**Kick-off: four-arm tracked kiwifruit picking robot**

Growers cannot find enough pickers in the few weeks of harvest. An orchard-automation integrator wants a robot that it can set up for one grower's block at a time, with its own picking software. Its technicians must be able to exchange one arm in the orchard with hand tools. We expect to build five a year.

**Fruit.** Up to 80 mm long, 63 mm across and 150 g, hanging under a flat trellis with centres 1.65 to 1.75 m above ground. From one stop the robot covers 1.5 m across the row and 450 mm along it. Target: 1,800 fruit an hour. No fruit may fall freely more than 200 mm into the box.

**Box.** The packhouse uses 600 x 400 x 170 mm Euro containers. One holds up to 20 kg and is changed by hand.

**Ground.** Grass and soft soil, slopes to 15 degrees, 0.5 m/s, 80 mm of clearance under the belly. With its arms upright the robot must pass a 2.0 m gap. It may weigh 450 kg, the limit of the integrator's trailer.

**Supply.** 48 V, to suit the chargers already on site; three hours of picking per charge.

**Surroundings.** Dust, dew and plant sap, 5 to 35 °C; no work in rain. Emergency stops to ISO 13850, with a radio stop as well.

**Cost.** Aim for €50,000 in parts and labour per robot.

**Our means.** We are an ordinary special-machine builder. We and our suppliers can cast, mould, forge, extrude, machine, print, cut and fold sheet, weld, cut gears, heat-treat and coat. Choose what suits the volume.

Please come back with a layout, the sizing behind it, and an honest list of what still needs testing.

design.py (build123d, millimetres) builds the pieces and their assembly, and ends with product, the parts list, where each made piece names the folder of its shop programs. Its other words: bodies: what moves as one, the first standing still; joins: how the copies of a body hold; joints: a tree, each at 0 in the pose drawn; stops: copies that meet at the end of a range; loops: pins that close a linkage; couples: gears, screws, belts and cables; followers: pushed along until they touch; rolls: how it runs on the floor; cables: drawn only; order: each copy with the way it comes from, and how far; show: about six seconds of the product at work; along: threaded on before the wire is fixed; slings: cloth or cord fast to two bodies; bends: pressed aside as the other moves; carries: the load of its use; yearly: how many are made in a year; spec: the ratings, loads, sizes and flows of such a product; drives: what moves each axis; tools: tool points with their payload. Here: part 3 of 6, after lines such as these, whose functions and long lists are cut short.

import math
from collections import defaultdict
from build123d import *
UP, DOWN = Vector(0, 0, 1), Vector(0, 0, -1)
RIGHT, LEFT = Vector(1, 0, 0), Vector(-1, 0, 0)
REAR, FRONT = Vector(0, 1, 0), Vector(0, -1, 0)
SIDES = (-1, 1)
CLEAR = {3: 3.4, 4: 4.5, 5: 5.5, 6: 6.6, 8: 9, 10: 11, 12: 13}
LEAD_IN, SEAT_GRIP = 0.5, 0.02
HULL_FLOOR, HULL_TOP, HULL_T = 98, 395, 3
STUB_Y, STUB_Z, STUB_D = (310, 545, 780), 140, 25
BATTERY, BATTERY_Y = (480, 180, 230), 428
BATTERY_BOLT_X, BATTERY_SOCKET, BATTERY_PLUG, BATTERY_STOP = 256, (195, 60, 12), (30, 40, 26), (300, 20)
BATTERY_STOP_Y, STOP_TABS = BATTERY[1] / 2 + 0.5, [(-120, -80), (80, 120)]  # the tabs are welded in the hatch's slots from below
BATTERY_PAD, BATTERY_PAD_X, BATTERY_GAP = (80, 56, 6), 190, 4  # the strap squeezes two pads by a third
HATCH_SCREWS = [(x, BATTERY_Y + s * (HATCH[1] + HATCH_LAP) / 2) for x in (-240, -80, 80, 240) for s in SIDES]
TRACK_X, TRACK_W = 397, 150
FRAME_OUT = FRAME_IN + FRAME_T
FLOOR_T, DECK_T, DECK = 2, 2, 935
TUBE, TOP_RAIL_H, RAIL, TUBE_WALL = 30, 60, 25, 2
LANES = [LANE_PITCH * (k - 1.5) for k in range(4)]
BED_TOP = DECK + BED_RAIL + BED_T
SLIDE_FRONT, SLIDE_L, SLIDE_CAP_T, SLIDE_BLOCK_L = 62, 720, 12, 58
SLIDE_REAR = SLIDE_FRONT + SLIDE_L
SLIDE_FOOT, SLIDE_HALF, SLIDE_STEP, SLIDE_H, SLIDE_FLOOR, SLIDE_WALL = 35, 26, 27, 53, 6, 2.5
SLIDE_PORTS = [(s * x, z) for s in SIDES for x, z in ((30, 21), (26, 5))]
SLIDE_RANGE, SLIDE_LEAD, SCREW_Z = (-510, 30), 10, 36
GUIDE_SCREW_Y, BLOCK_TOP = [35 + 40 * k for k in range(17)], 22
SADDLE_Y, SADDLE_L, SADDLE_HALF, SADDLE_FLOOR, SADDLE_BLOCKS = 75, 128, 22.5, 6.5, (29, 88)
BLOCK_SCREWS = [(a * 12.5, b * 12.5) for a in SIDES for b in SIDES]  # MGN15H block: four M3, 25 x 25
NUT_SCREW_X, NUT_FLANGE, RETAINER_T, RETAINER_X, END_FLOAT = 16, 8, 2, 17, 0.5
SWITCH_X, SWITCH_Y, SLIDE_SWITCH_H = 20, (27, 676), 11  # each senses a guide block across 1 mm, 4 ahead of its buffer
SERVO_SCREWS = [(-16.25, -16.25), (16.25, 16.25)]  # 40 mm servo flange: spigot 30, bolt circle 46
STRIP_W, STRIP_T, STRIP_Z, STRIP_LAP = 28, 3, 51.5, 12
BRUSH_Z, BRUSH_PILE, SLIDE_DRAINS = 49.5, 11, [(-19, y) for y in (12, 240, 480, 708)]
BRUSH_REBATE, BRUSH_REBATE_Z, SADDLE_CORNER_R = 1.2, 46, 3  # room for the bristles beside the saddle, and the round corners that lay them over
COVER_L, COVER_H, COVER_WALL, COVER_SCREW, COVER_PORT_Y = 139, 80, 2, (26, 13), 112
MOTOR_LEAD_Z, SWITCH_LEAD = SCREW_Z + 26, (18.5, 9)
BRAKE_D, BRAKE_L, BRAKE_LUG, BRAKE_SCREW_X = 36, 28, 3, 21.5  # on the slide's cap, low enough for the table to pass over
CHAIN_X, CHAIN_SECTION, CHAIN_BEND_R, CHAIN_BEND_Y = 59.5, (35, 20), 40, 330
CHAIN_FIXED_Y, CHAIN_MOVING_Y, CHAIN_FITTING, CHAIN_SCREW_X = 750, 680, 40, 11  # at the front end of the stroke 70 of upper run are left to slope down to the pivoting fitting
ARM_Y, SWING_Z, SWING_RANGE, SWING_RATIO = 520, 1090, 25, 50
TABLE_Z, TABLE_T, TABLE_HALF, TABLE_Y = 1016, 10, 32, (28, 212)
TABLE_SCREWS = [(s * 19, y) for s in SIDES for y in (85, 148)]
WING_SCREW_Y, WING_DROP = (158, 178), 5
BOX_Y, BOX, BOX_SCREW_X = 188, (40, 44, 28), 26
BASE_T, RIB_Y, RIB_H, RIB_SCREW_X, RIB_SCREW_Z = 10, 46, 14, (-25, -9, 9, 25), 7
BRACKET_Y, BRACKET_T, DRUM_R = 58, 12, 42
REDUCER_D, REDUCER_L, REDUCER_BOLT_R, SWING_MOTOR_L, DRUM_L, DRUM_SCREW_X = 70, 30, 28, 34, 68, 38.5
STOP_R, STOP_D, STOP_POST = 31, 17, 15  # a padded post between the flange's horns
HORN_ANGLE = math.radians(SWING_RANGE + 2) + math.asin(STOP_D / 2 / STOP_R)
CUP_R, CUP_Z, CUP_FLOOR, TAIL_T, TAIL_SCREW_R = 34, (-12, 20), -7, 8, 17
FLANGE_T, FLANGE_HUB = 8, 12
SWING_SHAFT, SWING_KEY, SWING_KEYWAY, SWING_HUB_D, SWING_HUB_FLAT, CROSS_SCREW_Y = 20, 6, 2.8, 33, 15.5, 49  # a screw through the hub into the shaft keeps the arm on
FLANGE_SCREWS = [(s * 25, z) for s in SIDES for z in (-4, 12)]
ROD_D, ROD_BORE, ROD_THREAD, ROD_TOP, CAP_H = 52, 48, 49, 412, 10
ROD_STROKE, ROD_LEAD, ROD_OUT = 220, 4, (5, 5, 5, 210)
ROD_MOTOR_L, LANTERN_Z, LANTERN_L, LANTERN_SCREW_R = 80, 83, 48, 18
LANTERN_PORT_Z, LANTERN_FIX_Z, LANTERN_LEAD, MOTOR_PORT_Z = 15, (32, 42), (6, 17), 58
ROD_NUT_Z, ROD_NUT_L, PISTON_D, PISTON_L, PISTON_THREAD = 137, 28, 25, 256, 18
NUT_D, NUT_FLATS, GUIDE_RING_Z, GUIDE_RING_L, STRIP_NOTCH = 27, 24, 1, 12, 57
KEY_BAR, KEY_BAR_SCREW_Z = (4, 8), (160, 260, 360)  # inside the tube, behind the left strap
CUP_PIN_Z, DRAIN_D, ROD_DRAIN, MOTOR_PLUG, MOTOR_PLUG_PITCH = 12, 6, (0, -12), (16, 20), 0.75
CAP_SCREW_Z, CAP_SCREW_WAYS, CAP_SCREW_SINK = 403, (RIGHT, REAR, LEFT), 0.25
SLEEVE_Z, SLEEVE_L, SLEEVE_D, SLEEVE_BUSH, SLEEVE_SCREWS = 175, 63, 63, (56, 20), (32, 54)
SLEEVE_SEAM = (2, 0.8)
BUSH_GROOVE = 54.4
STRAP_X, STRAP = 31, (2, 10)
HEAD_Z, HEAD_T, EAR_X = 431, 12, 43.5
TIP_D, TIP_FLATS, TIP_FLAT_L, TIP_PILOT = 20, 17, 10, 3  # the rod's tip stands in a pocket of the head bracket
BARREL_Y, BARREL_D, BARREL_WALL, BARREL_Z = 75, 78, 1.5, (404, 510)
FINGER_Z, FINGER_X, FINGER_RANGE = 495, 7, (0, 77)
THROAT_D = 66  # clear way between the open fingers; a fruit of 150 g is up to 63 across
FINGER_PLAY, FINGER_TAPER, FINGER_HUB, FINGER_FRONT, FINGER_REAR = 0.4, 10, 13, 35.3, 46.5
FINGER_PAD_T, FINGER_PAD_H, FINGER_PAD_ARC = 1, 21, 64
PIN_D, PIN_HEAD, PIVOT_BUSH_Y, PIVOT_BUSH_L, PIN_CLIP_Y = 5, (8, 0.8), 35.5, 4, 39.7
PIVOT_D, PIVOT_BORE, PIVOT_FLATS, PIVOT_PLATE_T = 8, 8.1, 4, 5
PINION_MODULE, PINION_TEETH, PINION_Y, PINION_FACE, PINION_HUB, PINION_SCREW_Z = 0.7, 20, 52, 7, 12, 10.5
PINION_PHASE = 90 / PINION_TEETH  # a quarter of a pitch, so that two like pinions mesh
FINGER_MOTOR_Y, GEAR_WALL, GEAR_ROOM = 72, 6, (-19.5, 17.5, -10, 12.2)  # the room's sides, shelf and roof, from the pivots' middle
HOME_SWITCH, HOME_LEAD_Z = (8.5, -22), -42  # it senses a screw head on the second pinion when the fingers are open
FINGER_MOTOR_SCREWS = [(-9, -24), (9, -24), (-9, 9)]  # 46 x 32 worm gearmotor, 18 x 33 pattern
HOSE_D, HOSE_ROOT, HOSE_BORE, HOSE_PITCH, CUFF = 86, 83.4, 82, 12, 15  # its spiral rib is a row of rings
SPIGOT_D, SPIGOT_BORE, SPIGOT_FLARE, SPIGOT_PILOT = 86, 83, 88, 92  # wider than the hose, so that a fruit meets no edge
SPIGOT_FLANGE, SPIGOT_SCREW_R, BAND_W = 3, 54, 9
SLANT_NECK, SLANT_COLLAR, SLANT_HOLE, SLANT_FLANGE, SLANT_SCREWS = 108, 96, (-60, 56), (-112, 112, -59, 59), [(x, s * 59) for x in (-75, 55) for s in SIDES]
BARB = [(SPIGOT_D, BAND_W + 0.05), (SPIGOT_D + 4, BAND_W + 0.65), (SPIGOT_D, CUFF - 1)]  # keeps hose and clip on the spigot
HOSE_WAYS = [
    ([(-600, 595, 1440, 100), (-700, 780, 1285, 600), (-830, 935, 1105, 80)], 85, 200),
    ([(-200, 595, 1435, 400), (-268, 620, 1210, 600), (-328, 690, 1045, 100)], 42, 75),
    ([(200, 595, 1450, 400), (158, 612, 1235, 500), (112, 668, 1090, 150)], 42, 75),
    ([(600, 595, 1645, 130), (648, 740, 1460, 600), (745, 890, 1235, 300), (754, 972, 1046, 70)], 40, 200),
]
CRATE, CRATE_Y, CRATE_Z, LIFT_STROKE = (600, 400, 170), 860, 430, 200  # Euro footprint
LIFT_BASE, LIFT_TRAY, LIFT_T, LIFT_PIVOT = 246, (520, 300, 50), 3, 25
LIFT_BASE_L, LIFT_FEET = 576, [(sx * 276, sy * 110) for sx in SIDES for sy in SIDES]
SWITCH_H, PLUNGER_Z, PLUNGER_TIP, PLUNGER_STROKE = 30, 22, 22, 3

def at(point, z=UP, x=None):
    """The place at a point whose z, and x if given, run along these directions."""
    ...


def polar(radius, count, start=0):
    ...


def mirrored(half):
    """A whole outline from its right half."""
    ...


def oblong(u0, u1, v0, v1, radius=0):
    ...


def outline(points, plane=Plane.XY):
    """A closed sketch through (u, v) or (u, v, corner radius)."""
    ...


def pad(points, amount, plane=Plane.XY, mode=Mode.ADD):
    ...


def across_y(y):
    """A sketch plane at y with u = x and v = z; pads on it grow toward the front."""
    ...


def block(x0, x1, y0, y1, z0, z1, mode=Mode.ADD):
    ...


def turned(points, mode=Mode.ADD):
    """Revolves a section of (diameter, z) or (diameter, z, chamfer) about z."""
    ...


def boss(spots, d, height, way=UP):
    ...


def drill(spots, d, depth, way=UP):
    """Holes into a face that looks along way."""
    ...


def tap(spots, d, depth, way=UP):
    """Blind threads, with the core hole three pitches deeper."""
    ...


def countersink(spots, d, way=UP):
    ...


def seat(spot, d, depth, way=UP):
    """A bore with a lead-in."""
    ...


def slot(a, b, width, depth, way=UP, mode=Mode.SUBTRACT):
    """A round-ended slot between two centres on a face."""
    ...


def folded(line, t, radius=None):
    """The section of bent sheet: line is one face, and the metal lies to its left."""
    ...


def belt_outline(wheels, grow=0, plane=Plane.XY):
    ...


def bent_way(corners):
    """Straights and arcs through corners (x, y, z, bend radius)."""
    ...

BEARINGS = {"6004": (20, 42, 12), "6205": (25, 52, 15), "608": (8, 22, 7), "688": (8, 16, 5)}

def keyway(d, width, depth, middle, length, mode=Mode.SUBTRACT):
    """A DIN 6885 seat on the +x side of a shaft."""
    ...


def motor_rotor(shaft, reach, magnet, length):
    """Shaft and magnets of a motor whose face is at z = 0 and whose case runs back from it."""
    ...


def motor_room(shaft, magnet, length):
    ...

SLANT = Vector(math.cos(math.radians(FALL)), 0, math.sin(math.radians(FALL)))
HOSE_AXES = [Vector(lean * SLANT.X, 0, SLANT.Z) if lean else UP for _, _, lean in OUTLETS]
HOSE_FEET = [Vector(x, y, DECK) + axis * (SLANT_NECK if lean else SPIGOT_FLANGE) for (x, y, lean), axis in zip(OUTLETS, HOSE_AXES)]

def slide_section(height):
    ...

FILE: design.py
def make_slide_cap():
    """y = 0 on the body's front end; it holds the floating bearing and carries the brake."""
    with BuildPart() as cap:
        pad(slide_section(STRIP_Z), SLIDE_CAP_T, across_y(0))
        seat((0, 0, SCREW_Z), BEARINGS["688"][1], BEARINGS["688"][2] + 2 * END_FLOAT, REAR)
        drill([(0, 0, SCREW_Z)], 13, 8, REAR)
        drill([(0, 0, SCREW_Z)], 7, SLIDE_CAP_T, REAR)
        tap([(s * BRAKE_SCREW_X, -SLIDE_CAP_T, SCREW_Z) for s in SIDES], 3, 6, FRONT)
        drill([(x, 0, z) for x, z in SLIDE_PORTS], CLEAR[4], SLIDE_CAP_T, REAR)
        tap([(s * 10, -STRIP_LAP / 2, STRIP_Z) for s in SIDES], 3, 6)
    return cap.part


def make_motor_block():
    """y = 0 on the body's rear end; it holds the fixed bearings, the coupling and the motor."""
    with BuildPart() as housing:
        pad(oblong(-SLIDE_FOOT, SLIDE_FOOT, 0, SCREW_Z + 21), SLIDE_BLOCK_L, across_y(SLIDE_BLOCK_L))
        block(-SLIDE_FOOT, SLIDE_FOOT, 0, STRIP_LAP + 1, STRIP_Z, SCREW_Z + 21, Mode.SUBTRACT)
        drill([(0, 0, SCREW_Z)], 18, SLIDE_BLOCK_L, FRONT)
        seat((0, 0, SCREW_Z), BEARINGS["608"][1], 14, FRONT)
        seat((0, SLIDE_BLOCK_L, SCREW_Z), 30, SLIDE_BLOCK_L - 18, REAR)
        drill([(x, 0, z) for x, z in SLIDE_PORTS], CLEAR[4], SLIDE_BLOCK_L, FRONT)
        drill([(x, SLIDE_BLOCK_L, z) for x, z in SLIDE_PORTS], 7.5, SLIDE_BLOCK_L - 20, REAR)
        drill([(SWITCH_LEAD[0] - 1.5, 0, SWITCH_LEAD[1])], 8, SLIDE_BLOCK_L, FRONT)  # way for the switch leads
        drill([(0, y, SCREW_Z + 21) for y in (26, 43)], 10, 12)  # key holes for the coupling
        tap([(s * RETAINER_X, 0, SCREW_Z) for s in SIDES], 3, 8, FRONT)
        tap([(u, SLIDE_BLOCK_L, SCREW_Z + v) for u, v in SERVO_SCREWS], 4, 10, REAR)
        tap([(s * 10, STRIP_LAP / 2, STRIP_Z) for s in SIDES], 3, 6)
        for s in SIDES:
            tap([(s * SLIDE_FOOT, *COVER_SCREW)], 4, 8, RIGHT * s)
    return housing.part


def make_slide_retainer():
    with BuildPart() as retainer:
        pad(oblong(-22, 22, -13, 13, 3), RETAINER_T)
        drill([(0, 0)], 17, RETAINER_T, DOWN)
        drill([(s * RETAINER_X, 0) for s in SIDES], CLEAR[3], RETAINER_T, DOWN)
    return retainer.part


def make_cover_strip():
    with BuildPart() as strip:
        pad(oblong(-STRIP_W / 2 - 0.5, STRIP_W / 2 + 0.5, -STRIP_LAP, SLIDE_L + STRIP_LAP, 2), STRIP_T)
        drill([(s * 10, y) for s in SIDES for y in (-STRIP_LAP / 2, SLIDE_L + STRIP_LAP / 2)], CLEAR[3], STRIP_T, DOWN)
    return strip.part


def make_slide_brush():
    """Closes the slot beside the cover strip; x = 0 in the body's rebate. Along the saddle its pile is swept aside."""
    saddle, end = ARM_Y + SADDLE_Y - SLIDE_FRONT, SLIDE_L - 4
    with BuildPart() as brush:  # its bristles are drawn as one fin
        block(-0.6, 0, 1, end, -2.5, 2.5)
        for y0, y1 in ((1, saddle - 1), (saddle + SADDLE_L + 1, end)):
            block(-BRUSH_PILE, 0, y0, y1, -0.6, 0.6)
    return brush.part


def make_guide_rail():
    with BuildPart() as rail:
        pad(mirrored([(7.5, 0), (7.5, 5.5), (6, 7), (7.5, 8.5), (7.5, 10)]), SLIDE_L - 40, across_y(SLIDE_L - 25))
        drill([(0, y, 10) for y in GUIDE_SCREW_Y], 3.5, 10)
        drill([(0, y, 10) for y in GUIDE_SCREW_Y], 6, 4.5)
    return rail.part


def make_guide_block():
    with BuildPart() as carriage:
        pad(mirrored([(16, 16), (16, 4), (7.53, 4), (7.53, 5.5), (6.03, 7), (7.53, 8.5), (7.53, 10.03)]), 58, across_y(29))
        drill([(x, y, 16) for x, y in BLOCK_SCREWS], 3, 4)
    return carriage.part


def screw_end():
    """The machined fixed end of a ball screw, down from its shoulder: two 608 seats, M8 x 1, and 6 for the coupling."""
    return [(0, -32), (6, -32, 0.5), (6, -22), (8, -22), (8, 0), (12, 0)]


def make_slide_screw():
    with BuildPart() as screw:
        turned([*screw_end(), (12, SLIDE_L - 1), (10, SLIDE_L - 1), (10, SLIDE_L + END_FLOAT), (8, SLIDE_L + END_FLOAT), (8, SLIDE_L + 6, 0.5), (6, SLIDE_L + 6), (6, SLIDE_L + SLIDE_CAP_T + 23, 0.5), (0, SLIDE_L + SLIDE_CAP_T + 23)])
    return screw.part


def make_slide_nut():
    with BuildPart() as nut:
        boss([(0, 0, 0)], 40, NUT_FLANGE)
        block(-20, 20, -12.5, 12.5, 0, NUT_FLANGE, Mode.INTERSECT)
        boss([(0, 0, 0)], 23.95, 22, DOWN)
        drill([(0, 0, NUT_FLANGE)], 12.1, 30)
        drill([(s * NUT_SCREW_X, 0, NUT_FLANGE) for s in SIDES], CLEAR[4], NUT_FLANGE)
    return nut.part


def make_saddle():
    """y = 0 at its front end; two fins rise beside the cover strip to the table."""
    top = TABLE_Z - BED_TOP
    with BuildPart() as saddle:
        pad(oblong(-SADDLE_HALF, SADDLE_HALF, 0, SADDLE_L, SADDLE_CORNER_R), top - BLOCK_TOP, Plane.XY.offset(BLOCK_TOP))
        block(-15.5, 15.5, 0, SADDLE_L, STRIP_Z - 2, top, Mode.SUBTRACT)
        drill([(0, SADDLE_L, SCREW_Z)], 14, SADDLE_L, REAR)
        seat((0, SADDLE_L, SCREW_Z), 24, 22.5, REAR)
        tap([(s * NUT_SCREW_X, SADDLE_L, SCREW_Z) for s in SIDES], 4, 10, REAR)
        drill([(x, y + v, BLOCK_TOP) for y in SADDLE_BLOCKS for x, v in BLOCK_SCREWS], CLEAR[3], SADDLE_FLOOR, DOWN)
        drill([(x, y + v, top) for y in SADDLE_BLOCKS for x, v in BLOCK_SCREWS], 5.8, top - BLOCK_TOP - SADDLE_FLOOR)
        tap([(x, y - SADDLE_Y, top) for x, y in TABLE_SCREWS], 4, 12)
    return saddle.part


def make_slide_motor():
    with BuildPart() as motor:
        pad(oblong(-20, 20, -20, 20, 2), 70, Plane.XY.offset(-70))
        boss([(0, 0, 0)], 29.98, 2.5)
        drill([(u, v, -70) for u, v in SERVO_SCREWS], 11, 65, DOWN)
        drill(SERVO_SCREWS, CLEAR[4], 5)
        block(-9, 9, 20, 32, -64, -44)
        motor_room(8, 20, 52)
    return motor.part


def make_slide_rotor():
    with BuildPart() as rotor:
        motor_rotor(8, 25, 20, 52)
    return rotor.part


def make_slide_brake():
    """Spring-applied brake, closed in front; z = 0 on the slide's cap."""
    with BuildPart() as brake:
        boss([(0, 0, 0)], BRAKE_D, BRAKE_L)
        pad(oblong(-BRAKE_SCREW_X - 4, BRAKE_SCREW_X + 4, -5, 5, 4), BRAKE_LUG)
        turned([(0, 0), (28, 0), (28, 10), (14, 10), (14, BRAKE_L - 3), (0, BRAKE_L - 3)], Mode.SUBTRACT)
        drill([(s * BRAKE_SCREW_X, 0) for s in SIDES], CLEAR[3], BRAKE_LUG, DOWN)
    return brake.part


def make_brake_hub():
    with BuildPart() as hub:  # its disc, which floats on a spline, is drawn with it
        turned([(6, 1), (26, 1), (26, 6), (13, 6), (13, BRAKE_L - 4, 0.5), (6, BRAKE_L - 4)])
    return hub.part


def make_motor_cover():
    inside, start = SLIDE_FOOT + 0.1, 4
    with BuildPart() as cover:
        pad(mirrored([(inside + COVER_WALL, 0), (inside + COVER_WALL, COVER_H, 5)]), COVER_L, across_y(start + COVER_L))
        pad(mirrored([(inside, 0), (inside, COVER_H - COVER_WALL, 3)]), COVER_L - 2 * COVER_WALL, across_y(start + COVER_L - COVER_WALL), Mode.SUBTRACT)
        block(-inside, inside, start, start + COVER_WALL, 0, SCREW_Z + 21.5, Mode.SUBTRACT)
        for s in SIDES:
            drill([(s * (inside + COVER_WALL), *COVER_SCREW)], CLEAR[4], COVER_WALL, RIGHT * s)
            foot = Vector(s * (inside + COVER_WALL), COVER_PORT_Y, 0)
            slot(foot, foot + UP * 24, 9, COVER_WALL, RIGHT * s)  # open below, so that the cover lifts off over its leads
    return cover.part


def make_slide_switch():
    with BuildPart() as switch:
        block(-3, 3, -12, 12, 0, SLIDE_SWITCH_H)
        drill([(0, 0)], 3.2, SLIDE_SWITCH_H, DOWN)
    return switch.part


FRONT_BUFFER = ARM_Y + SADDLE_Y + SLIDE_RANGE[0] - SLIDE_FRONT
REAR_BUFFER = SLIDE_REAR - RETAINER_T - (ARM_Y + SADDLE_Y + SADDLE_L + NUT_FLANGE + SLIDE_RANGE[1])


# ---------------------------------------------------------------- carriages and swing joints; y = 0 on the rod's axis

def make_table():
    with BuildPart() as table:
        pad(oblong(-TABLE_HALF, TABLE_HALF, *TABLE_Y, 3), TABLE_T)
        drill(TABLE_SCREWS, CLEAR[4], TABLE_T, DOWN)
        drill([(s * BOX_SCREW_X, BOX_Y) for s in SIDES], 4, TABLE_T, DOWN)
        for s in SIDES:
            tap([(s * TABLE_HALF, y, TABLE_T / 2) for y in WING_SCREW_Y], 4, 10, RIGHT * s)
    return table.part


def make_chain_wing():
    """x = 0 on the table's side, z = 0 under the table; y = 0 between its two screws."""
    middle = sum(WING_SCREW_Y) / 2
    with BuildPart() as wing:
        pad(folded([(0, TABLE_T + 2), (0, -WING_DROP - 2), (CHAIN_X - TABLE_HALF + 18, -WING_DROP - 2)], 2), 60, across_y(30))
        drill([(0, y - middle, TABLE_T / 2) for y in WING_SCREW_Y], CLEAR[4], 2, LEFT)
        drill([(CHAIN_X - TABLE_HALF + a * CHAIN_SCREW_X, b * (ARM_Y + middle - CHAIN_MOVING_Y), -WING_DROP) for a in SIDES for b in SIDES], CLEAR[4], 2)
    return wing.part


def make_junction_box():
    w, d, h = BOX
    with BuildPart() as box:
        pad(oblong(-w / 2, w / 2, -d / 2, d / 2, 5), h)
        fillet(box.edges().group_by(Axis.Z)[-1], 2)
        pad(oblong(-TABLE_HALF + 1, TABLE_HALF - 1, -7, 7, 3), 2)
        drill([(s * BOX_SCREW_X, 0) for s in SIDES], CLEAR[4], 2, DOWN)
    return box.part


def make_swing_base():
    with BuildPart() as base:
        pad(oblong(-TABLE_HALF, TABLE_HALF, TABLE_Y[0] + 2, 158, 3), BASE_T)
        block(-TABLE_HALF, TABLE_HALF, RIB_Y, BRACKET_Y, BASE_T, BASE_T + RIB_H)
        drill(TABLE_SCREWS, CLEAR[4], BASE_T, DOWN)
        drill([(x, RIB_Y, BASE_T + RIB_SCREW_Z) for x in RIB_SCREW_X], CLEAR[5], BRACKET_Y - RIB_Y, FRONT)
        drill([(x, RIB_Y, BASE_T + RIB_SCREW_Z) for x in RIB_SCREW_X], 9.5, 5, FRONT)
    return base.part


def make_swing_bracket():
    """About the swing axis, z = 0 on its front face; x across, y down."""
    foot = SWING_Z - TABLE_Z - TABLE_T - BASE_T
    with BuildPart() as bracket:
        with BuildSketch() as shape:
            Circle(DRUM_R)
            Rectangle(2 * TABLE_HALF, foot, align=(Align.CENTER, Align.MIN))
            fillet(shape.vertices().filter_by_position(Axis.Y, 10, foot - 10), 10)
        extrude(amount=BRACKET_T)
        seat((0, 0, BRACKET_T), 40, BRACKET_T)
        drill(polar(REDUCER_BOLT_R, 4, 45), CLEAR[5], BRACKET_T, DOWN)
        drill([(s * DRUM_SCREW_X, 0) for s in SIDES], CLEAR[3], BRACKET_T, DOWN)
        drill([(x, foot - RIB_SCREW_Z) for x in RIB_SCREW_X], 5, BRACKET_T, DOWN)
        drill([(0, -STOP_R)], 8, BRACKET_T, DOWN)
    return bracket.part


def make_swing_reducer():
    """z = 0 on the bracket; its shaft points along +z."""
    with BuildPart() as reducer:
        turned([(25.06, 5), (39.97, 5, LEAD_IN), (39.97, 0), (REDUCER_D - 2, 0), (REDUCER_D - 2, -REDUCER_L), (9, -REDUCER_L), (9, 3.9 - REDUCER_L), (47, 3.9 - REDUCER_L), (47, -3.9), (25.06, -3.9)])
        drill(polar(REDUCER_BOLT_R, 4, 45), 5, 11)
    return reducer.part


CROSS_HOLE = Vector(-SWING_SHAFT / 2, 0, BRACKET_Y + BRACKET_T - CROSS_SCREW_Y)


def make_swing_output():
    reach = BRACKET_Y + BRACKET_T - CUP_R - 1
    shoulder = reach + 1 - FLANGE_T - FLANGE_HUB
    with BuildPart() as output:
        turned([(0, reach), (SWING_SHAFT - 0.01, reach, LEAD_IN), (SWING_SHAFT - 0.01, shoulder), (25, shoulder), (25, -4), (46, -4), (46, 4 - REDUCER_L), (9, 4 - REDUCER_L), (9, -15), (0, -15)])
        keyway(SWING_SHAFT + 5, SWING_KEY, SWING_KEY, reach - 9.5, 18, Mode.ADD)
        drill([CROSS_HOLE], 5, 12, LEFT)
    return output.part


def make_swing_motor():
    with BuildPart() as motor:
        turned([(0, 0), (62, 0), (62, -SWING_MOTOR_L, 2), (0, -SWING_MOTOR_L)])
        motor_room(8, 40, 28)
    return motor.part


def make_swing_rotor():
    with BuildPart() as rotor:
        motor_rotor(8, 14, 40, 28)
    return rotor.part


def make_swing_cover():
    with BuildPart() as cover:
        boss([(0, 0, 0)], 2 * DRUM_R, DRUM_L)
        fillet(cover.edges().group_by(Axis.Z)[-1], 6)
        turned([(0, 0), (2 * (DRUM_R - COVER_WALL), 0), (2 * (DRUM_R - COVER_WALL), DRUM_L - COVER_WALL, 3), (0, DRUM_L - COVER_WALL)], Mode.SUBTRACT)
        for s in SIDES:
            block(s * (REDUCER_D / 2 - 0.5), s * (DRUM_R - 1), -5, 5, 0, 14)
        drill([(s * DRUM_SCREW_X, 0) for s in SIDES], 2.3, 12, DOWN)
        drill([(0, 0, DRUM_L)], 16, COVER_WALL)
    return cover.part


def make_swing_flange():
    """About the swing axis, z = 0 on the cup; x across, y down. Bore 20 H7 with a DIN 6885 keyway."""
    slope = math.tan(HORN_ANGLE)
    with BuildPart() as flange:
        pad(mirrored([(17 * slope, -17, 6.5), (28 * slope, -28, 2), (TABLE_HALF, -CUP_Z[1], 4), (TABLE_HALF, -CUP_Z[0], 4), (11, 37, 6)]), FLANGE_T)
        boss([(0, 0, FLANGE_T)], SWING_HUB_D, FLANGE_HUB)
        block(-SWING_HUB_D, -SWING_HUB_FLAT, -10, 10, FLANGE_T, FLANGE_T + FLANGE_HUB, Mode.SUBTRACT)
        seat((0, 0, FLANGE_T + FLANGE_HUB), SWING_SHAFT, FLANGE_T + FLANGE_HUB)
        block(0, SWING_SHAFT / 2 + SWING_KEYWAY, -SWING_KEY / 2, SWING_KEY / 2, 0, FLANGE_T + FLANGE_HUB, Mode.SUBTRACT)
        drill([(x, -z) for x, z in FLANGE_SCREWS], CLEAR[5], FLANGE_T, DOWN)
        drill([(-SWING_HUB_FLAT, 0, CROSS_SCREW_Y - CUP_R)], CLEAR[5], 12, LEFT)
    return flange.part


# ---------------------------------------------------------------- push rods

def make_rod_cup():
    """The origin is where the rod's axis crosses the swing axis."""
    low, high = CUP_Z
    with BuildPart() as cup:
        boss([(0, 0, low)], 2 * CUP_R, high - low)
        pad([(-CUP_R, 0), (CUP_R, 0), (CUP_R, CUP_R, 2), (-CUP_R, CUP_R, 2)], high - low, Plane.XY.offset(low))
        seat((0, 0, high), ROD_D + 0.2, high - CUP_FLOOR)
        drill([(u, v, CUP_FLOOR) for u, v in polar(TAIL_SCREW_R, 3, 90)], CLEAR[5], CUP_FLOOR - low)
        tap([(x, CUP_R, z) for x, z in FLANGE_SCREWS], 5, 11, REAR)
        drill([(-CUP_R, 0, CUP_PIN_Z)], 4, CUP_R, LEFT)
        drill([(*ROD_DRAIN, CUP_FLOOR)], DRAIN_D, CUP_FLOOR - low)
    return cup.part


def make_rod_tail():
    with BuildPart() as tail:
        turned([(0, 0), (ROD_THREAD, 0, 0.7), (ROD_THREAD, TAIL_T, 0.7), (0, TAIL_T)])
        drill(polar(TAIL_SCREW_R, 3, 90), 5, TAIL_T, DOWN)
        drill([ROD_DRAIN], DRAIN_D, TAIL_T, DOWN)
    return tail.part


TUBE_SCREWS = [*[(way, CAP_SCREW_Z) for way in CAP_SCREW_WAYS], *[(LEFT, z) for z in KEY_BAR_SCREW_Z]]


def make_rod_tube():
    with BuildPart() as tube:
        turned([(ROD_THREAD, CUP_FLOOR), (ROD_D, CUP_FLOOR, 0.3), (ROD_D, ROD_TOP, 0.3), (ROD_BORE, ROD_TOP, LEAD_IN), (ROD_BORE, CUP_FLOOR + 11), (ROD_THREAD, CUP_FLOOR + 11)])
        for way, z in TUBE_SCREWS:
            drill([way * (ROD_D / 2) + UP * z], CLEAR[3], 5, way)
            countersink([way * (ROD_D / 2) + UP * z], 6.75 + 2 * CAP_SCREW_SINK, way)
        drill([(0, ROD_D / 2, MOTOR_PORT_Z)], MOTOR_PLUG[0] + 0.5, 5, REAR)  # the motor is plugged in here once the tube is on
        drill([(0, ROD_D / 2, LANTERN_Z + LANTERN_PORT_Z)], 10, 5, REAR)  # way for the switch lead
        drill([(-ROD_D / 2, 0, CUP_PIN_Z)], 4.2, 5, LEFT)
        drill([(0, ROD_D / 2, LANTERN_Z + z) for z in LANTERN_FIX_Z], 4.2, 5, REAR)
    return tube.part


MOTOR_SOCKET = Vector(0, 21, MOTOR_PORT_Z - LANTERN_Z)


def make_motor_plug():
    """Keyed M16 plug to IEC 61076-2-106; z = 0 on the tube."""
    d, length = MOTOR_PLUG
    with BuildPart() as plug:
        turned([(0, -11), (d, -11, LEAD_IN), (d, 0), (d + 4, 0), (d + 4, length / 2, 1), (d - 3, length), (0, length)])
    return plug.part


def make_rod_motor():
    with BuildPart() as motor:
        turned([(0, 2), (21.97, 2), (21.97, 0), (42, 0), (42, -ROD_MOTOR_L, 1), (0, -ROD_MOTOR_L)])
        drill(polar(LANTERN_SCREW_R, 3, 30), 3, 8)
        drill([MOTOR_SOCKET], MOTOR_PLUG[0], 7, REAR)
        motor_room(5, 20, 55)
    return motor.part


def make_rod_rotor():
    with BuildPart() as rotor:
        motor_rotor(5, 15, 20, 55)
    return rotor.part


def make_lantern():
    """Between motor and screw: it holds the thrust bearings, and is screwed to the tube."""
    race, outside = BEARINGS["608"][1], ROD_BORE - 0.3
    with BuildPart() as lantern:
        turned([(race, 0, LEAD_IN), (outside, 0, 1), (outside, LANTERN_L, 1), (race, LANTERN_L, LEAD_IN), (race, LANTERN_L - 14), (18, LANTERN_L - 14), (18, LANTERN_L - 17), (race, LANTERN_L - 17)])
        drill([(u, v, LANTERN_L) for u, v in polar(LANTERN_SCREW_R, 3, 30)], 4.2, LANTERN_L)
        drill([(0, outside / 2, LANTERN_PORT_Z)], 17.5, 19, REAR)  # a key reaches both screws of the coupling here
        drill([(*LANTERN_LEAD, LANTERN_L)], 4.2, LANTERN_L)
        tap([(0, outside / 2, z) for z in LANTERN_FIX_Z], 4, 8, REAR)
    return lantern.part


def make_rod_retainer():
    with BuildPart() as retainer:
        boss([(0, 0, 0)], ROD_BORE - 2, RETAINER_T)
        drill([(0, 0)], 17, RETAINER_T, DOWN)
        drill(polar(LANTERN_SCREW_R, 3, 30), CLEAR[3], RETAINER_T, DOWN)
        slot(LANTERN_LEAD, Vector(LANTERN_LEAD) * 2, 7, RETAINER_T, DOWN)
    return retainer.part


def make_switch_strip():
    """Two end switches on a bar that stands beside the nut's way, on a foot under one screw; the cap holds its top."""
    with BuildPart() as strip:
        block(-3.2, 3.2, -8, 3.5, 0, 1)
        block(-2, 2, -8, -4, 1, ROD_STROKE + 38)
        for z in (1, ROD_STROKE + 25):
            block(-4, -2, -8, -4, z, z + 6)
        drill([(0, 0)], 3.2, 1, DOWN)
    return strip.part


def make_rod_screw():
    with BuildPart() as screw:
        turned([*screw_end(), (12, ROD_NUT_Z - LANTERN_Z - LANTERN_L), (10, ROD_NUT_Z - LANTERN_Z - LANTERN_L), (10, ROD_STROKE + 48, 1), (0, ROD_STROKE + 48)])
    return screw.part


def make_rod_nut():
    with BuildPart() as nut:
        turned([(10.1, 0), (NUT_D, 0), (NUT_D, ROD_NUT_L), (PISTON_THREAD, ROD_NUT_L), (PISTON_THREAD, ROD_NUT_L + 10, 0.5), (10.1, ROD_NUT_L + 10)])
        for s in SIDES:
            block(-NUT_D, NUT_D, s * NUT_FLATS / 2, s * NUT_D, 0, ROD_NUT_L, Mode.SUBTRACT)
    return nut.part


def make_guide_ring():
    """Sits on the nut's flats, runs in the tube's bore and rides the key bar; the wide notch clears the switch strip."""
    half = KEY_BAR[1] / 2 + 0.1
    with BuildSketch() as eye:
        Circle(NUT_D / 2 + 0.05)
        Rectangle(2 * NUT_D, NUT_FLATS + 0.1, mode=Mode.INTERSECT)
    with BuildPart() as ring:
        boss([(0, 0, 0)], ROD_BORE - 0.25, GUIDE_RING_L)
        extrude(eye.sketch, GUIDE_RING_L, mode=Mode.SUBTRACT)
        pad(oblong(-ROD_BORE, -17.4, -half, half, 2.2), GUIDE_RING_L, mode=Mode.SUBTRACT)
        pad(oblong(15.6, ROD_BORE, -7, 7, 2.2), GUIDE_RING_L, Plane.XY.rotated((0, 0, STRIP_NOTCH)), Mode.SUBTRACT)
        drill([(0, -ROD_BORE / 2, GUIDE_RING_L / 2)], 4, ROD_BORE / 2, FRONT)
    return ring.part


def make_key_bar():
    """x = 0 on its back, whose edges bear in the tube's bore."""
    t, width = KEY_BAR
    with BuildPart() as bar:
        block(0, t, -width / 2, width / 2, LANTERN_Z + LANTERN_L + RETAINER_T, ROD_NUT_Z + ROD_NUT_L + ROD_STROKE - 1)
        drill([(0, 0, z) for z in KEY_BAR_SCREW_Z], 3, t, LEFT)
    return bar.part


PISTON_Z = ROD_NUT_Z + ROD_NUT_L


def make_piston():
    """Smooth all round, so that the wiper seals over the whole stroke."""
    bore = PISTON_THREAD - 1
    with BuildPart() as piston:
        turned([(PISTON_THREAD, 0), (PISTON_D, 0, 0.3), (PISTON_D, PISTON_L, LEAD_IN), (PISTON_THREAD, PISTON_L), (PISTON_THREAD, PISTON_L - 12), (bore, PISTON_L - 12), (bore, 12), (PISTON_THREAD, 12)])
    return piston.part


def make_rod_cap():
    """Guide bush and cap in one; z = 0 on the tube's end."""
    low, spigot = PISTON_Z + ROD_STROKE - ROD_TOP, ROD_BORE - 0.3
    with BuildPart() as cap:
        turned([(PISTON_D + 0.2, low, 0.3), (spigot, low, 1), (spigot, 0), (ROD_D - 0.2, 0), (ROD_D - 0.2, CAP_H, 1), (33, CAP_H, 0.3), (33, CAP_H - 5), (PISTON_D + 0.2, CAP_H - 5)])
        for way in CAP_SCREW_WAYS:
            drill([way * (spigot / 2) + UP * (CAP_SCREW_Z - ROD_TOP)], 3, 14, way)
        drill([Vector(LANTERN_SCREW_R, 6, low).rotate(Axis.Z, 30)], 6.5, 8, DOWN)
    return cap.part


def make_rod_tip():
    """Plugs the piston, and pilots and clocks the head. It is bonded in with its flats square to the key bar."""
    top = HEAD_Z + TIP_PILOT - PISTON_Z - PISTON_L
    with BuildPart() as tip:
        turned([(0, -10), (PISTON_THREAD, -10, 0.7), (PISTON_THREAD, -2), (PISTON_THREAD - 1.6, -2), (PISTON_THREAD - 1.6, 0), (PISTON_D - 0.4, 0), (PISTON_D - 0.4, 3, 0.3), (TIP_D, 3), (TIP_D, top, LEAD_IN), (0, top)])
        tap([(0, 0, top)], 8, 14)
        for s in SIDES:
            block(s * TIP_FLATS / 2, s * TIP_D, -TIP_D, TIP_D, top - TIP_FLAT_L, top, Mode.SUBTRACT)
    return tip.part

def make_sleeve():
    bush, length = SLEEVE_BUSH
    with BuildPart() as sleeve:
        turned([(bush, 0, LEAD_IN), (SLEEVE_D, 0, LEAD_IN), (SLEEVE_D, SLEEVE_L, LEAD_IN), (ROD_D + 1, SLEEVE_L, LEAD_IN), (ROD_D + 1, length), (bush, length)])
        block(-SLEEVE_SEAM[0] / 2, SLEEVE_SEAM[0] / 2, -SLEEVE_D, SLEEVE_SEAM[1] - SLEEVE_D / 2, 0, SLEEVE_L, Mode.SUBTRACT)  # its seam is a groove
        for s in SIDES:
            block(s * STRAP_X, s * SLEEVE_D, -10, 10, 0, SLEEVE_L, Mode.SUBTRACT)
            drill([(s * STRAP_X, 0, z) for z in (length / 2, *SLEEVE_SCREWS)], 3, 6, RIGHT * s)
    return sleeve.part


def make_sleeve_bush():
    """Two set screws stand in its groove, for the press fit lets go in a frost."""
    outside, length = SLEEVE_BUSH[0] + 0.08, SLEEVE_BUSH[1]
    half = [(ROD_D + 0.4, 0), (outside, 0, LEAD_IN), (outside, length / 2 - 1.7), (BUSH_GROOVE, length / 2 - 1.7)]
    with BuildPart() as bush:
        turned([*half, *[(p[0], length - p[1], *p[2:]) for p in reversed(half)]])
    return bush.part


STRAP_HOLES = [*[SLEEVE_Z + z for z in SLEEVE_SCREWS], HEAD_Z + HEAD_T / 2]


def make_strap():
    t, width = STRAP
    with BuildPart() as strap:
        pad(oblong(STRAP_HOLES[0] - 6, STRAP_HOLES[-1] + 6, -width / 2, width / 2, 2), t)
        drill([(z, 0) for z in STRAP_HOLES], CLEAR[3], t, DOWN)
    return strap.part


# ---------------------------------------------------------------- heads; y = 0 on the barrel's axis

def clamp_half(side):
    """Half of the ring that clamps the barrel, with its ears, as a sketch."""
    with BuildSketch() as ring:
        Circle(BARREL_D / 2 + 4)
        RectangleRounded(2 * EAR_X + 8, 28, 1.5)
        if side < 0:
            with Locations((0, -BARREL_Y + 20)):
                RectangleRounded(2 * STRAP_X, 68, 5)
        fillet([v for v in ring.vertices() if abs(math.hypot(v.X, v.Y) - BARREL_D / 2 - 4) < 0.01], 4.5)
        Circle(BARREL_D / 2, mode=Mode.SUBTRACT)
        with Locations((0, side * (0.5 - BARREL_D))):
            Rectangle(2 * BARREL_D, 2 * BARREL_D, mode=Mode.SUBTRACT)
    return ring.sketch


def make_head_bracket():
    with BuildPart() as bracket:
        extrude(clamp_half(-1), HEAD_T)
        drill([(0, -BARREL_Y)], 8.4, HEAD_T, DOWN)
        pad(oblong(-TIP_FLATS / 2 - 0.05, TIP_FLATS / 2 + 0.05, -BARREL_Y - TIP_D / 2 - 0.05, TIP_D / 2 + 0.05 - BARREL_Y, 4.5), TIP_PILOT, mode=Mode.SUBTRACT)
        drill([(s * 19, -52) for s in SIDES], 14, HEAD_T, DOWN)
        tap([(s * EAR_X, -0.5, HEAD_T / 2) for s in SIDES], 3, 8, REAR)
        for s in SIDES:
            tap([(s * STRAP_X, -BARREL_Y, HEAD_T / 2)], 3, 8, RIGHT * s)
    return bracket.part


def make_gear_case():
    """The clamp's rear half, with the tower that houses the pinions and carries the motor."""
    axis, wall, (left, right, shelf, roof) = FINGER_Z - HEAD_Z, FINGER_MOTOR_Y - GEAR_WALL, GEAR_ROOM
    with BuildPart() as case:
        extrude(clamp_half(1), HEAD_T)
        pad(oblong(left - 2.5, right + 2.5, 30, FINGER_MOTOR_Y, 2), axis + 14)
        block(left, right, 28, wall, HEAD_T, axis + roof, Mode.SUBTRACT)
        block(left, right, BARREL_D / 2 + 3, PINION_Y, axis + shelf - 3, axis + shelf)
        drill([(0, 0, 0)], BARREL_D, axis + 14, DOWN)
        for s in SIDES:
            seat((s * FINGER_X, wall, axis), PINION_HUB + 0.25, GEAR_WALL, FRONT)
        drill([(u - FINGER_X, FINGER_MOTOR_Y, axis + v) for u, v in FINGER_MOTOR_SCREWS], CLEAR[3], GEAR_WALL, REAR)
        drill([(HOME_SWITCH[0], wall, axis + HOME_SWITCH[1])], 2.3, GEAR_WALL, FRONT)
        drill([(3, wall, axis + HOME_LEAD_Z)], 8, GEAR_WALL, FRONT)
        drill([(-FINGER_X, PINION_Y + PINION_SCREW_Z, axis + 14)], 5, 3)
        drill([(s * EAR_X, 14, HEAD_T / 2) for s in SIDES], CLEAR[3], 14, REAR)
        drill([(s * EAR_X, 26, HEAD_T / 2) for s in SIDES], 6.2, 12, REAR)
    return case.part


def make_pivot_plate():
    """Bearing for both pinions, next to the fingers; it stands on the gear case's shelf."""
    left, right, shelf, roof = GEAR_ROOM
    with BuildPart() as plate:
        pad(oblong(left + 0.15, right - 0.15, shelf, roof - 0.3, 1.5), PIVOT_PLATE_T)
        drill([(s * FINGER_X, 0) for s in SIDES], PIVOT_BORE, PIVOT_PLATE_T, DOWN)
    return plate.part


def make_barrel():
    low, high = BARREL_Z
    with BuildPart() as barrel:
        turned([(BARREL_D - 2 * BARREL_WALL, 0), (BARREL_D, 0), (BARREL_D, high - low), (BARREL_D - 2 * BARREL_WALL, high - low)])
        drill([(0, BARREL_D / 2, high - low + 13)], 40, BARREL_D, REAR)
        drill([(s * FINGER_X, -BARREL_D / 2, FINGER_Z - low) for s in SIDES], PIN_D + 2, BARREL_D / 2, FRONT)
        pad(oblong(-2 * FINGER_X, 2 * FINGER_X, FINGER_Z - FINGER_X - low, high - low + FINGER_HUB, FINGER_X), BARREL_D / 2, across_y(BARREL_D / 2), Mode.SUBTRACT)  # the fingers' driven hubs pass out here
    return barrel.part


def pad_sector(height, mode=Mode.ADD):
    """The part of the throat's wall that a finger's pad takes."""
    start = Plane.XZ.rotated((0, 0, -FINGER_PAD_ARC / 2))
    revolve(outline(oblong(THROAT_D / 2, THROAT_D / 2 + FINGER_PAD_T, -height / 2, height / 2), start), Axis.Z, FINGER_PAD_ARC, mode=mode)


def make_finger():
    """A narrow wedge of a sphere, trimmed so that it lies open between the barrel's wall and the throat. The origin is on the barrel's axis; its pivot lies along y."""
    radius = BARREL_D / 2 - BARREL_WALL - FINGER_PLAY
    wedge = [(FINGER_X, 0, FINGER_HUB / 2), (FINGER_X + radius, 0, FINGER_HUB / 2 + radius * math.sin(math.radians(FINGER_TAPER)))]
    with BuildPart() as finger:
        with BuildSketch():
            Circle(radius)
            with Locations((FINGER_X, 0)):
                Rectangle(radius, 2 * FINGER_FRONT, align=(Align.MIN, Align.CENTER), mode=Mode.INTERSECT)
        revolve(axis=Axis((FINGER_X, 0, 0), REAR))
        extrude(belt_outline(wedge, plane=Plane.XZ), radius, both=True, mode=Mode.INTERSECT)
        boss([(FINGER_X, FINGER_REAR, 0)], FINGER_HUB, FINGER_REAR - THROAT_D / 2, FRONT)
        Cylinder(THROAT_D / 2, radius, mode=Mode.SUBTRACT)
        pad_sector(radius, Mode.SUBTRACT)
        drill([(FINGER_X, 0, 0)], PIN_D + 0.2, radius, REAR)
        drill([(FINGER_X, 0, 0)], PIN_HEAD[0] + 0.4, THROAT_D / 2 + PIN_HEAD[1], REAR)
        with BuildSketch(across_y(FINGER_REAR)):
            with Locations((FINGER_X, 0)):
                Circle(PIVOT_D / 2 + 0.05)
                Rectangle(PIVOT_FLATS + 0.1, 2 * PIVOT_D, rotation=PINION_PHASE, mode=Mode.INTERSECT)
        extrude(amount=FINGER_REAR, mode=Mode.SUBTRACT)
    return finger.part


def make_finger_pad():
    with BuildPart() as lining:
        pad_sector(FINGER_PAD_H)
    return lining.part


def tooth_gap(module, teeth, backlash):
    """The room between two involute teeth, about +x."""
    pitch = module * teeth / 2
    base, root, tip = pitch * math.cos(math.radians(20)), pitch - 1.25 * module, pitch + 1.1 * module

    def flank(r):
        roll = math.acos(base / max(r, base))
        angle = math.pi / (2 * teeth) + backlash / (2 * pitch) + (math.tan(roll) - roll) - (math.tan(math.radians(20)) - math.radians(20))
        return r * math.cos(angle), r * math.sin(angle)

    with BuildSketch() as gap:
        with BuildLine():
            upper = [flank(r) for r in (root, base, (base + tip) / 2, tip)]
            lower = [(u, -v) for u, v in upper]
            Polyline(upper[1], upper[0], lower[0], lower[1])
            ThreePointArc(*upper[1:])
            ThreePointArc(*lower[1:])
            Polyline(upper[-1], (tip + module, 0), lower[-1])
        make_face()
    return gap.sketch


PINION_STUB, PINION_FLAT_L, PINION_BACKLASH = 18.5, 13.2, 0.06  # the flats bear 24 MPa at the motor's peak torque


def make_pinion():
    """z = 0 on the teeth's front face: a stub with two flats for the finger, a hub bored for the motor. Only the teeth are hardened."""
    tip, end = PINION_MODULE * (PINION_TEETH + 2), FINGER_MOTOR_Y - PINION_Y - 0.3
    gap = tooth_gap(PINION_MODULE, PINION_TEETH, PINION_BACKLASH)
    with BuildPart() as pinion:
        turned([(0, -PINION_STUB), (PIVOT_D, -PINION_STUB, 0.3), (PIVOT_D, 0), (tip, 0), (tip, PINION_FACE), (PINION_HUB, PINION_FACE), (PINION_HUB, end, LEAD_IN), (0, end)])
        with BuildSketch():
            with PolarLocations(0, PINION_TEETH, 180 / PINION_TEETH):
                add(gap)
        extrude(amount=PINION_FACE, mode=Mode.SUBTRACT)
        drill([(0, 0, end)], 6, 13)
        drill([(0, PINION_HUB / 2, PINION_SCREW_Z)], 3, 5, REAR)
        for s in SIDES:
            block(s * PIVOT_FLATS / 2, s * PIVOT_D, -PIVOT_D, PIVOT_D, -PINION_STUB, PINION_FLAT_L - PINION_STUB, Mode.SUBTRACT)
    return pinion.part


def make_pivot_pin():
    """The finger's front pivot, grooved for a DIN 6799 clip; z = 0 on its head, which lies sunk in the finger."""
    (head, t), groove = PIN_HEAD, PIN_CLIP_Y - THROAT_D / 2
    with BuildPart() as pin:
        turned([(0, 0), (head, 0, 0.3), (head, t), (PIN_D, t), (PIN_D, groove), (4, groove), (4, groove + 0.75), (PIN_D, groove + 0.75), (PIN_D, groove + 2, 0.3), (0, groove + 2)])
    return pin.part


def make_finger_motor():
    """y = 0 on its face, the origin on its shaft; the motor hangs below the worm box."""
    with BuildPart() as motor:
        pad(oblong(-16, 16, -31, 15, 2), 22, across_y(22))
        boss([(0, 12.6, -31)], 24.4, 42, DOWN)
        drill([(0, 0, 0)], 6.06, 20, FRONT)
        drill([(0, 6.9, 0)], 19, 8.2, FRONT)
        drill([(u, 0, v) for u, v in FINGER_MOTOR_SCREWS], 3, 6, FRONT)
    return motor.part


def make_finger_motor_shaft():
    """Worm wheel and D shaft, in the pinion's own axes."""
    face = FINGER_MOTOR_Y - PINION_Y
    with BuildPart() as shaft:
        turned([(0, face - 12), (5.98, face - 12, 0.3), (5.98, face + 7), (18, face + 7), (18, face + 15), (5.98, face + 15), (5.98, face + 19), (0, face + 19)])
        block(-3, 3, 2.5, 3, face - 12, face - 1, Mode.SUBTRACT)
    return shaft.part


def spigot_neck(foot):
    """The section of the barbed neck, from the hose's end to the funnelled mouth."""
    top = foot + CUFF - 1
    return [*[(d, foot + z) for d, z in BARB], (SPIGOT_BORE + 1.2, top), (SPIGOT_BORE, top - 3)]


def make_spigot():
    flange = 2 * SPIGOT_SCREW_R + 12
    with BuildPart() as spigot:
        turned([(SPIGOT_FLARE, -DECK_T), (SPIGOT_PILOT, -DECK_T), (SPIGOT_PILOT, 0), (flange, 0), (flange, SPIGOT_FLANGE, 1), (SPIGOT_D, SPIGOT_FLANGE), *spigot_neck(SPIGOT_FLANGE), (SPIGOT_BORE, SPIGOT_FLANGE)])
        drill(polar(SPIGOT_SCREW_R, 2, 45), CLEAR[4], SPIGOT_FLANGE, DOWN)
    return spigot.part


def make_slanted_spigot():
    """Leads an outer hose through the deck in line with its chute; the origin is where its axis meets the deck."""
    with BuildPart() as pipe:
        turned([(0, -SLANT_NECK), (SPIGOT_D, -SLANT_NECK), (SPIGOT_D, SLANT_NECK - 3), (SLANT_COLLAR, SLANT_NECK - 3), (SLANT_COLLAR, SLANT_NECK), (SPIGOT_D, SLANT_NECK), *spigot_neck(SLANT_NECK), (0, SLANT_NECK)])
    with BuildPart() as spigot:
        with Locations(at((0, 0, 0), SLANT)):
            add(pipe.part)
        split(bisect_by=Plane.XY)
        pad(oblong(*SLANT_FLANGE, 25), SPIGOT_FLANGE)
        boss(SLANT_SCREWS, 14, SPIGOT_FLANGE)
        drill([SLANT * (SLANT_NECK + CUFF)], SPIGOT_BORE, 3 * SLANT_NECK, SLANT)
        slot(*[(u, 0) for u in SLANT_HOLE], SPIGOT_BORE - 1, 1, DOWN)
        drill(SLANT_SCREWS, CLEAR[4], SPIGOT_FLANGE, DOWN)
    return spigot.part


def make_band_clamp(neck):
    with BuildPart() as clamp:
        turned([(neck + 2, 0), (neck + 3.4, 0), (neck + 3.4, BAND_W), (neck + 2, BAND_W)])
        boss([(neck / 2 + 5, -9, BAND_W / 2)], 7.5, 18, REAR)
    return clamp.part


def make_cable_tie():
    with BuildPart() as tie:
        turned([(HOSE_D, -2), (HOSE_D + 2.4, -2), (HOSE_D + 2.4, 2), (HOSE_D, 2)])
        block(HOSE_D / 2 + 0.5, HOSE_D / 2 + 6, -3.5, 3.5, -3.5, 3.5)
    return tie.part


def hose_rings(lane):
    """The planes of a hose's ribs and troughs in turn, from the barrel to the spigot."""
    corners, ahead, radius = HOSE_WAYS[lane]
    mouth, end = (LANES[lane], ARM_Y + BARREL_Y, SWING_Z + ROD_OUT[lane] + BARREL_Z[0] - 1), HOSE_FEET[lane] + HOSE_AXES[lane] * CUFF
    way = Wire(bent_way([mouth, *corners, (*(end + HOSE_AXES[lane] * ahead), radius), tuple(end)]))
    steps, planes, across = 4 * round(way.length / HOSE_PITCH / 2), [], REAR
    for k in range(steps + 1):
        along = way.tangent_at(k / steps)
        across = (across - along * across.dot(along)).normalized()
        planes.append(Plane(way.position_at(k / steps), x_dir=across, z_dir=along))
    return planes


def make_hose(lane):
    """Stretch hose with a plain cuff at each end; the origin is at its foot on the deck spigot."""
    rings = [Plane(p.origin - HOSE_FEET[lane], x_dir=p.x_dir, z_dir=p.z_dir) for p in hose_rings(lane)]
    planes = [rings[0].offset(-CUFF), *rings, rings[-1].offset(CUFF)]
    cuffs = {0: BARREL_D, 1: BARREL_D, len(rings): SPIGOT_D, len(rings) + 1: SPIGOT_D}
    outside = [Wire.make_circle((cuffs[k] + 2 if k in cuffs else HOSE_ROOT if k % 2 else HOSE_D) / 2, p) for k, p in enumerate(planes)]
    inside = [Wire.make_circle(cuffs.get(k, HOSE_BORE) / 2, p) for k, p in enumerate(planes) if k in cuffs or k % 2]
    for circles, wall in ((outside, 1), (inside, 0)):
        circles[-1:-1] = [Wire.make_circle(d / 2 + wall, planes[-1].offset(-z)) for d, z in reversed(BARB)]
    with BuildPart() as hose:
        walls = [*Shell.make_loft(outside, ruled=True).faces(), *Shell.make_loft(inside, ruled=True).faces()]
        add(Solid(Shell([*walls, Face(outside[0], [inside[0]]), Face(outside[-1], [inside[-1]])])).fix(), clean=False)
    return hose.part


# ---------------------------------------------------------------- where each copy goes, in the order of assembly

PLACES, BODIES, SPIGOTS = defaultdict(list), defaultdict(list, frame=[]), []
JOINS, JOINTS, COUPLES, DRIVES, STOPS, LOOPS, FOLLOWERS, SLINGS, BENDS, TOOLS = [], [], [], [], [], [], [], [], [], []


class Bench:
    """A group that is built aside, step by step."""

    def __init__(self, name, body="frame"):
        self.name, self.body, self.steps = name, body, []

    def copy(self, piece, place, body=None):
        PLACES[piece].append(place)
        name = f"{piece}-{len(PLACES[piece])}"
        BODIES[body or self.body].append(name)
        return name

    def step(self, names, way=None, travel=60, **how):
        if isinstance(way, list):
            how["path"] = [tuple(move) for move in way]
        elif way is not None:
            how.update({"from": tuple(way), "travel": travel})
        self.steps.append({"put": list(names), **how})
        return names

    def put(self, piece, places, way=None, travel=60, body=None, **how):
        many = isinstance(places, list)
        names = self.step([self.copy(piece, p, body) for p in (places if many else [places])], way, travel, **how)
        return names if many else names[0]

    def unit(self, parts, way=None, travel=60):
        """The parts of one bought unit: (piece, place, body)."""
        return self.step([self.copy(*part) for part in parts], way, travel)

    def fasten(self, piece, spots, way, body=None):
        """Screws, nuts or washers whose bearing faces lie at the spots. Every thread without a lock nut gets medium threadlocker."""
        length = float(piece.rpartition("x")[2]) if "screw" in piece or "bolt" in piece else 20
        return self.put(piece, [at(p, way) for p in spots], way, length + 2, body)

    def bearing(self, number, spot, axis, inner, outer, way, travel=40):
        """inner, outer: the copy that each ring is pressed to, and its body."""
        rings = self.unit([(f"Bearing {number} inner ring", at(spot, axis), inner[1]), (f"Bearing {number} outer ring", at(spot, axis), outer[1])], way, travel)
        for ring, (mate, _) in zip(rings, (inner, outer)):
            if mate:
                join("press", ring, mate)  # a seat that is size on size is a transition fit, which shoulders, retainers and nuts hold
        return rings

    def take(self, group, way=None, travel=60):
        self.steps.append({"group": group.name, "steps": group.steps})
        self.step(["@" + group.name], way, travel)


def join(how, first, *others):
    JOINS.extend([first, other, how] for other in others)


def joint(name, kind, on, spot, axis, limits=None, **more):
    """Each joint moves the body of its own name."""
    JOINTS.append({"name": name, "type": kind, "on": on, "moves": name, "at": tuple(spot), "axis": tuple(axis), **({"range": list(limits)} if limits else {}), **more})
    return name


def fit_limit_switch(bench, name, spot, face, inward, pressed, presser, screw):
    """Its plunger stands pressed in by so much, and its spring keeps it on the presser."""
    root = spot + face * PLUNGER_Z + inward * pressed
    joint(name, "slide", "frame", root, inward, (-round(pressed, 1), round(PLUNGER_STROKE - pressed, 1)))
    _, plunger = bench.unit([("Limit switch", at(spot, face, inward), "frame"), ("Switch plunger", at(root, -inward), name)], face)
    bench.put(screw, [at(spot + face * 4 + face.cross(inward) * s * 10, face) for s in SIDES], face)
    FOLLOWERS.append({"joint": name, "between": [plunger, presser], "toward": -1})


def build_hull(line):
    hull = Bench("hull")
    tub = hull.put("Hull tub", at((0, 0, 0)))
    sides = [hull.put(piece, at((0, 0, 0)), RIGHT * s) for piece, s in (("Left hull side", -1), ("Right hull side", 1))]
    join("weld", tub, *sides)
    tubes = hull.put("Cross tube", [at((0, y, STUB_Z), RIGHT, DOWN) for y in STUB_Y], RIGHT, 900)
    for s in SIDES:
        for tube, stub in zip(tubes, hull.put("Stub", [at((s * (TRACK_X - FRAME_OUT), y, STUB_Z), RIGHT * s) for y in STUB_Y], RIGHT * s, 250)):
            join("weld", tube, stub)
    bearers = hull.put("Lift bearer", [at((0, CRATE_Y + y, LIFT_BASE - RAIL / 2)) for x, y in LIFT_FEET if x > 0], UP, 250)
    for member in (*tubes, *bearers):
        join("weld", member, *sides)
    join("crimp", tub, *hull.fasten("Rivet nut", [(x, y, HULL_FLOOR) for x, y in HATCH_SCREWS], DOWN))
    for nut, (_, y) in zip(hull.fasten("Rivet nut", [(x, CRATE_Y + y, LIFT_BASE) for x, y in LIFT_FEET], UP), LIFT_FEET):
        join("crimp", nut, bearers[y > 0])
    line.take(hull)


BATTERY_OUTLET = Vector(0, BATTERY_Y, HULL_FLOOR + BATTERY[2]) + Vector(BATTERY_SOCKET)


def fit_battery(line):
    """The pack is charged in place. To fit it, the robot stands on 300 mm stands; the pack is plugged in under the belly, and a trolley jack raises it on its hatch."""
    pack = Bench("battery")
    hatch = pack.put("Battery hatch", at((0, 0, HULL_FLOOR - HULL_T)))
    join("weld", hatch, *pack.put("Battery stop", [at((0, BATTERY_Y + s * BATTERY_STOP_Y, HULL_FLOOR), REAR * s, LEFT * s) for s in SIDES], UP))
    pack.put("Battery", at((0, BATTERY_Y, HULL_FLOOR)), UP)
    strap, pad_z = Bench("battery strap"), HULL_FLOOR + BATTERY[2] + BATTERY_GAP - BATTERY_PAD[2]
    join("glue", strap.put("Battery strap", at((0, BATTERY_Y, HULL_FLOOR))), *strap.put("Battery pad", [at((s * BATTERY_PAD_X, BATTERY_Y, pad_z)) for s in SIDES], DOWN, 250))
    pack.take(strap, UP, 250)
    pack.fasten("Hex bolt M8x16", [(s * BATTERY_BOLT_X, BATTERY_Y, HULL_FLOOR - HULL_T) for s in SIDES], DOWN)
    pack.fasten("Lock nut M8", [(s * BATTERY_BOLT_X, BATTERY_Y, HULL_FLOOR + HULL_T) for s in SIDES], UP)
    pack.put("Battery plug", at(BATTERY_OUTLET), UP)
    line.take(pack, DOWN, 360)
    line.fasten("Button screw M5x12", [(x, y, HULL_FLOOR - HULL_T) for x, y in HATCH_SCREWS], DOWN)
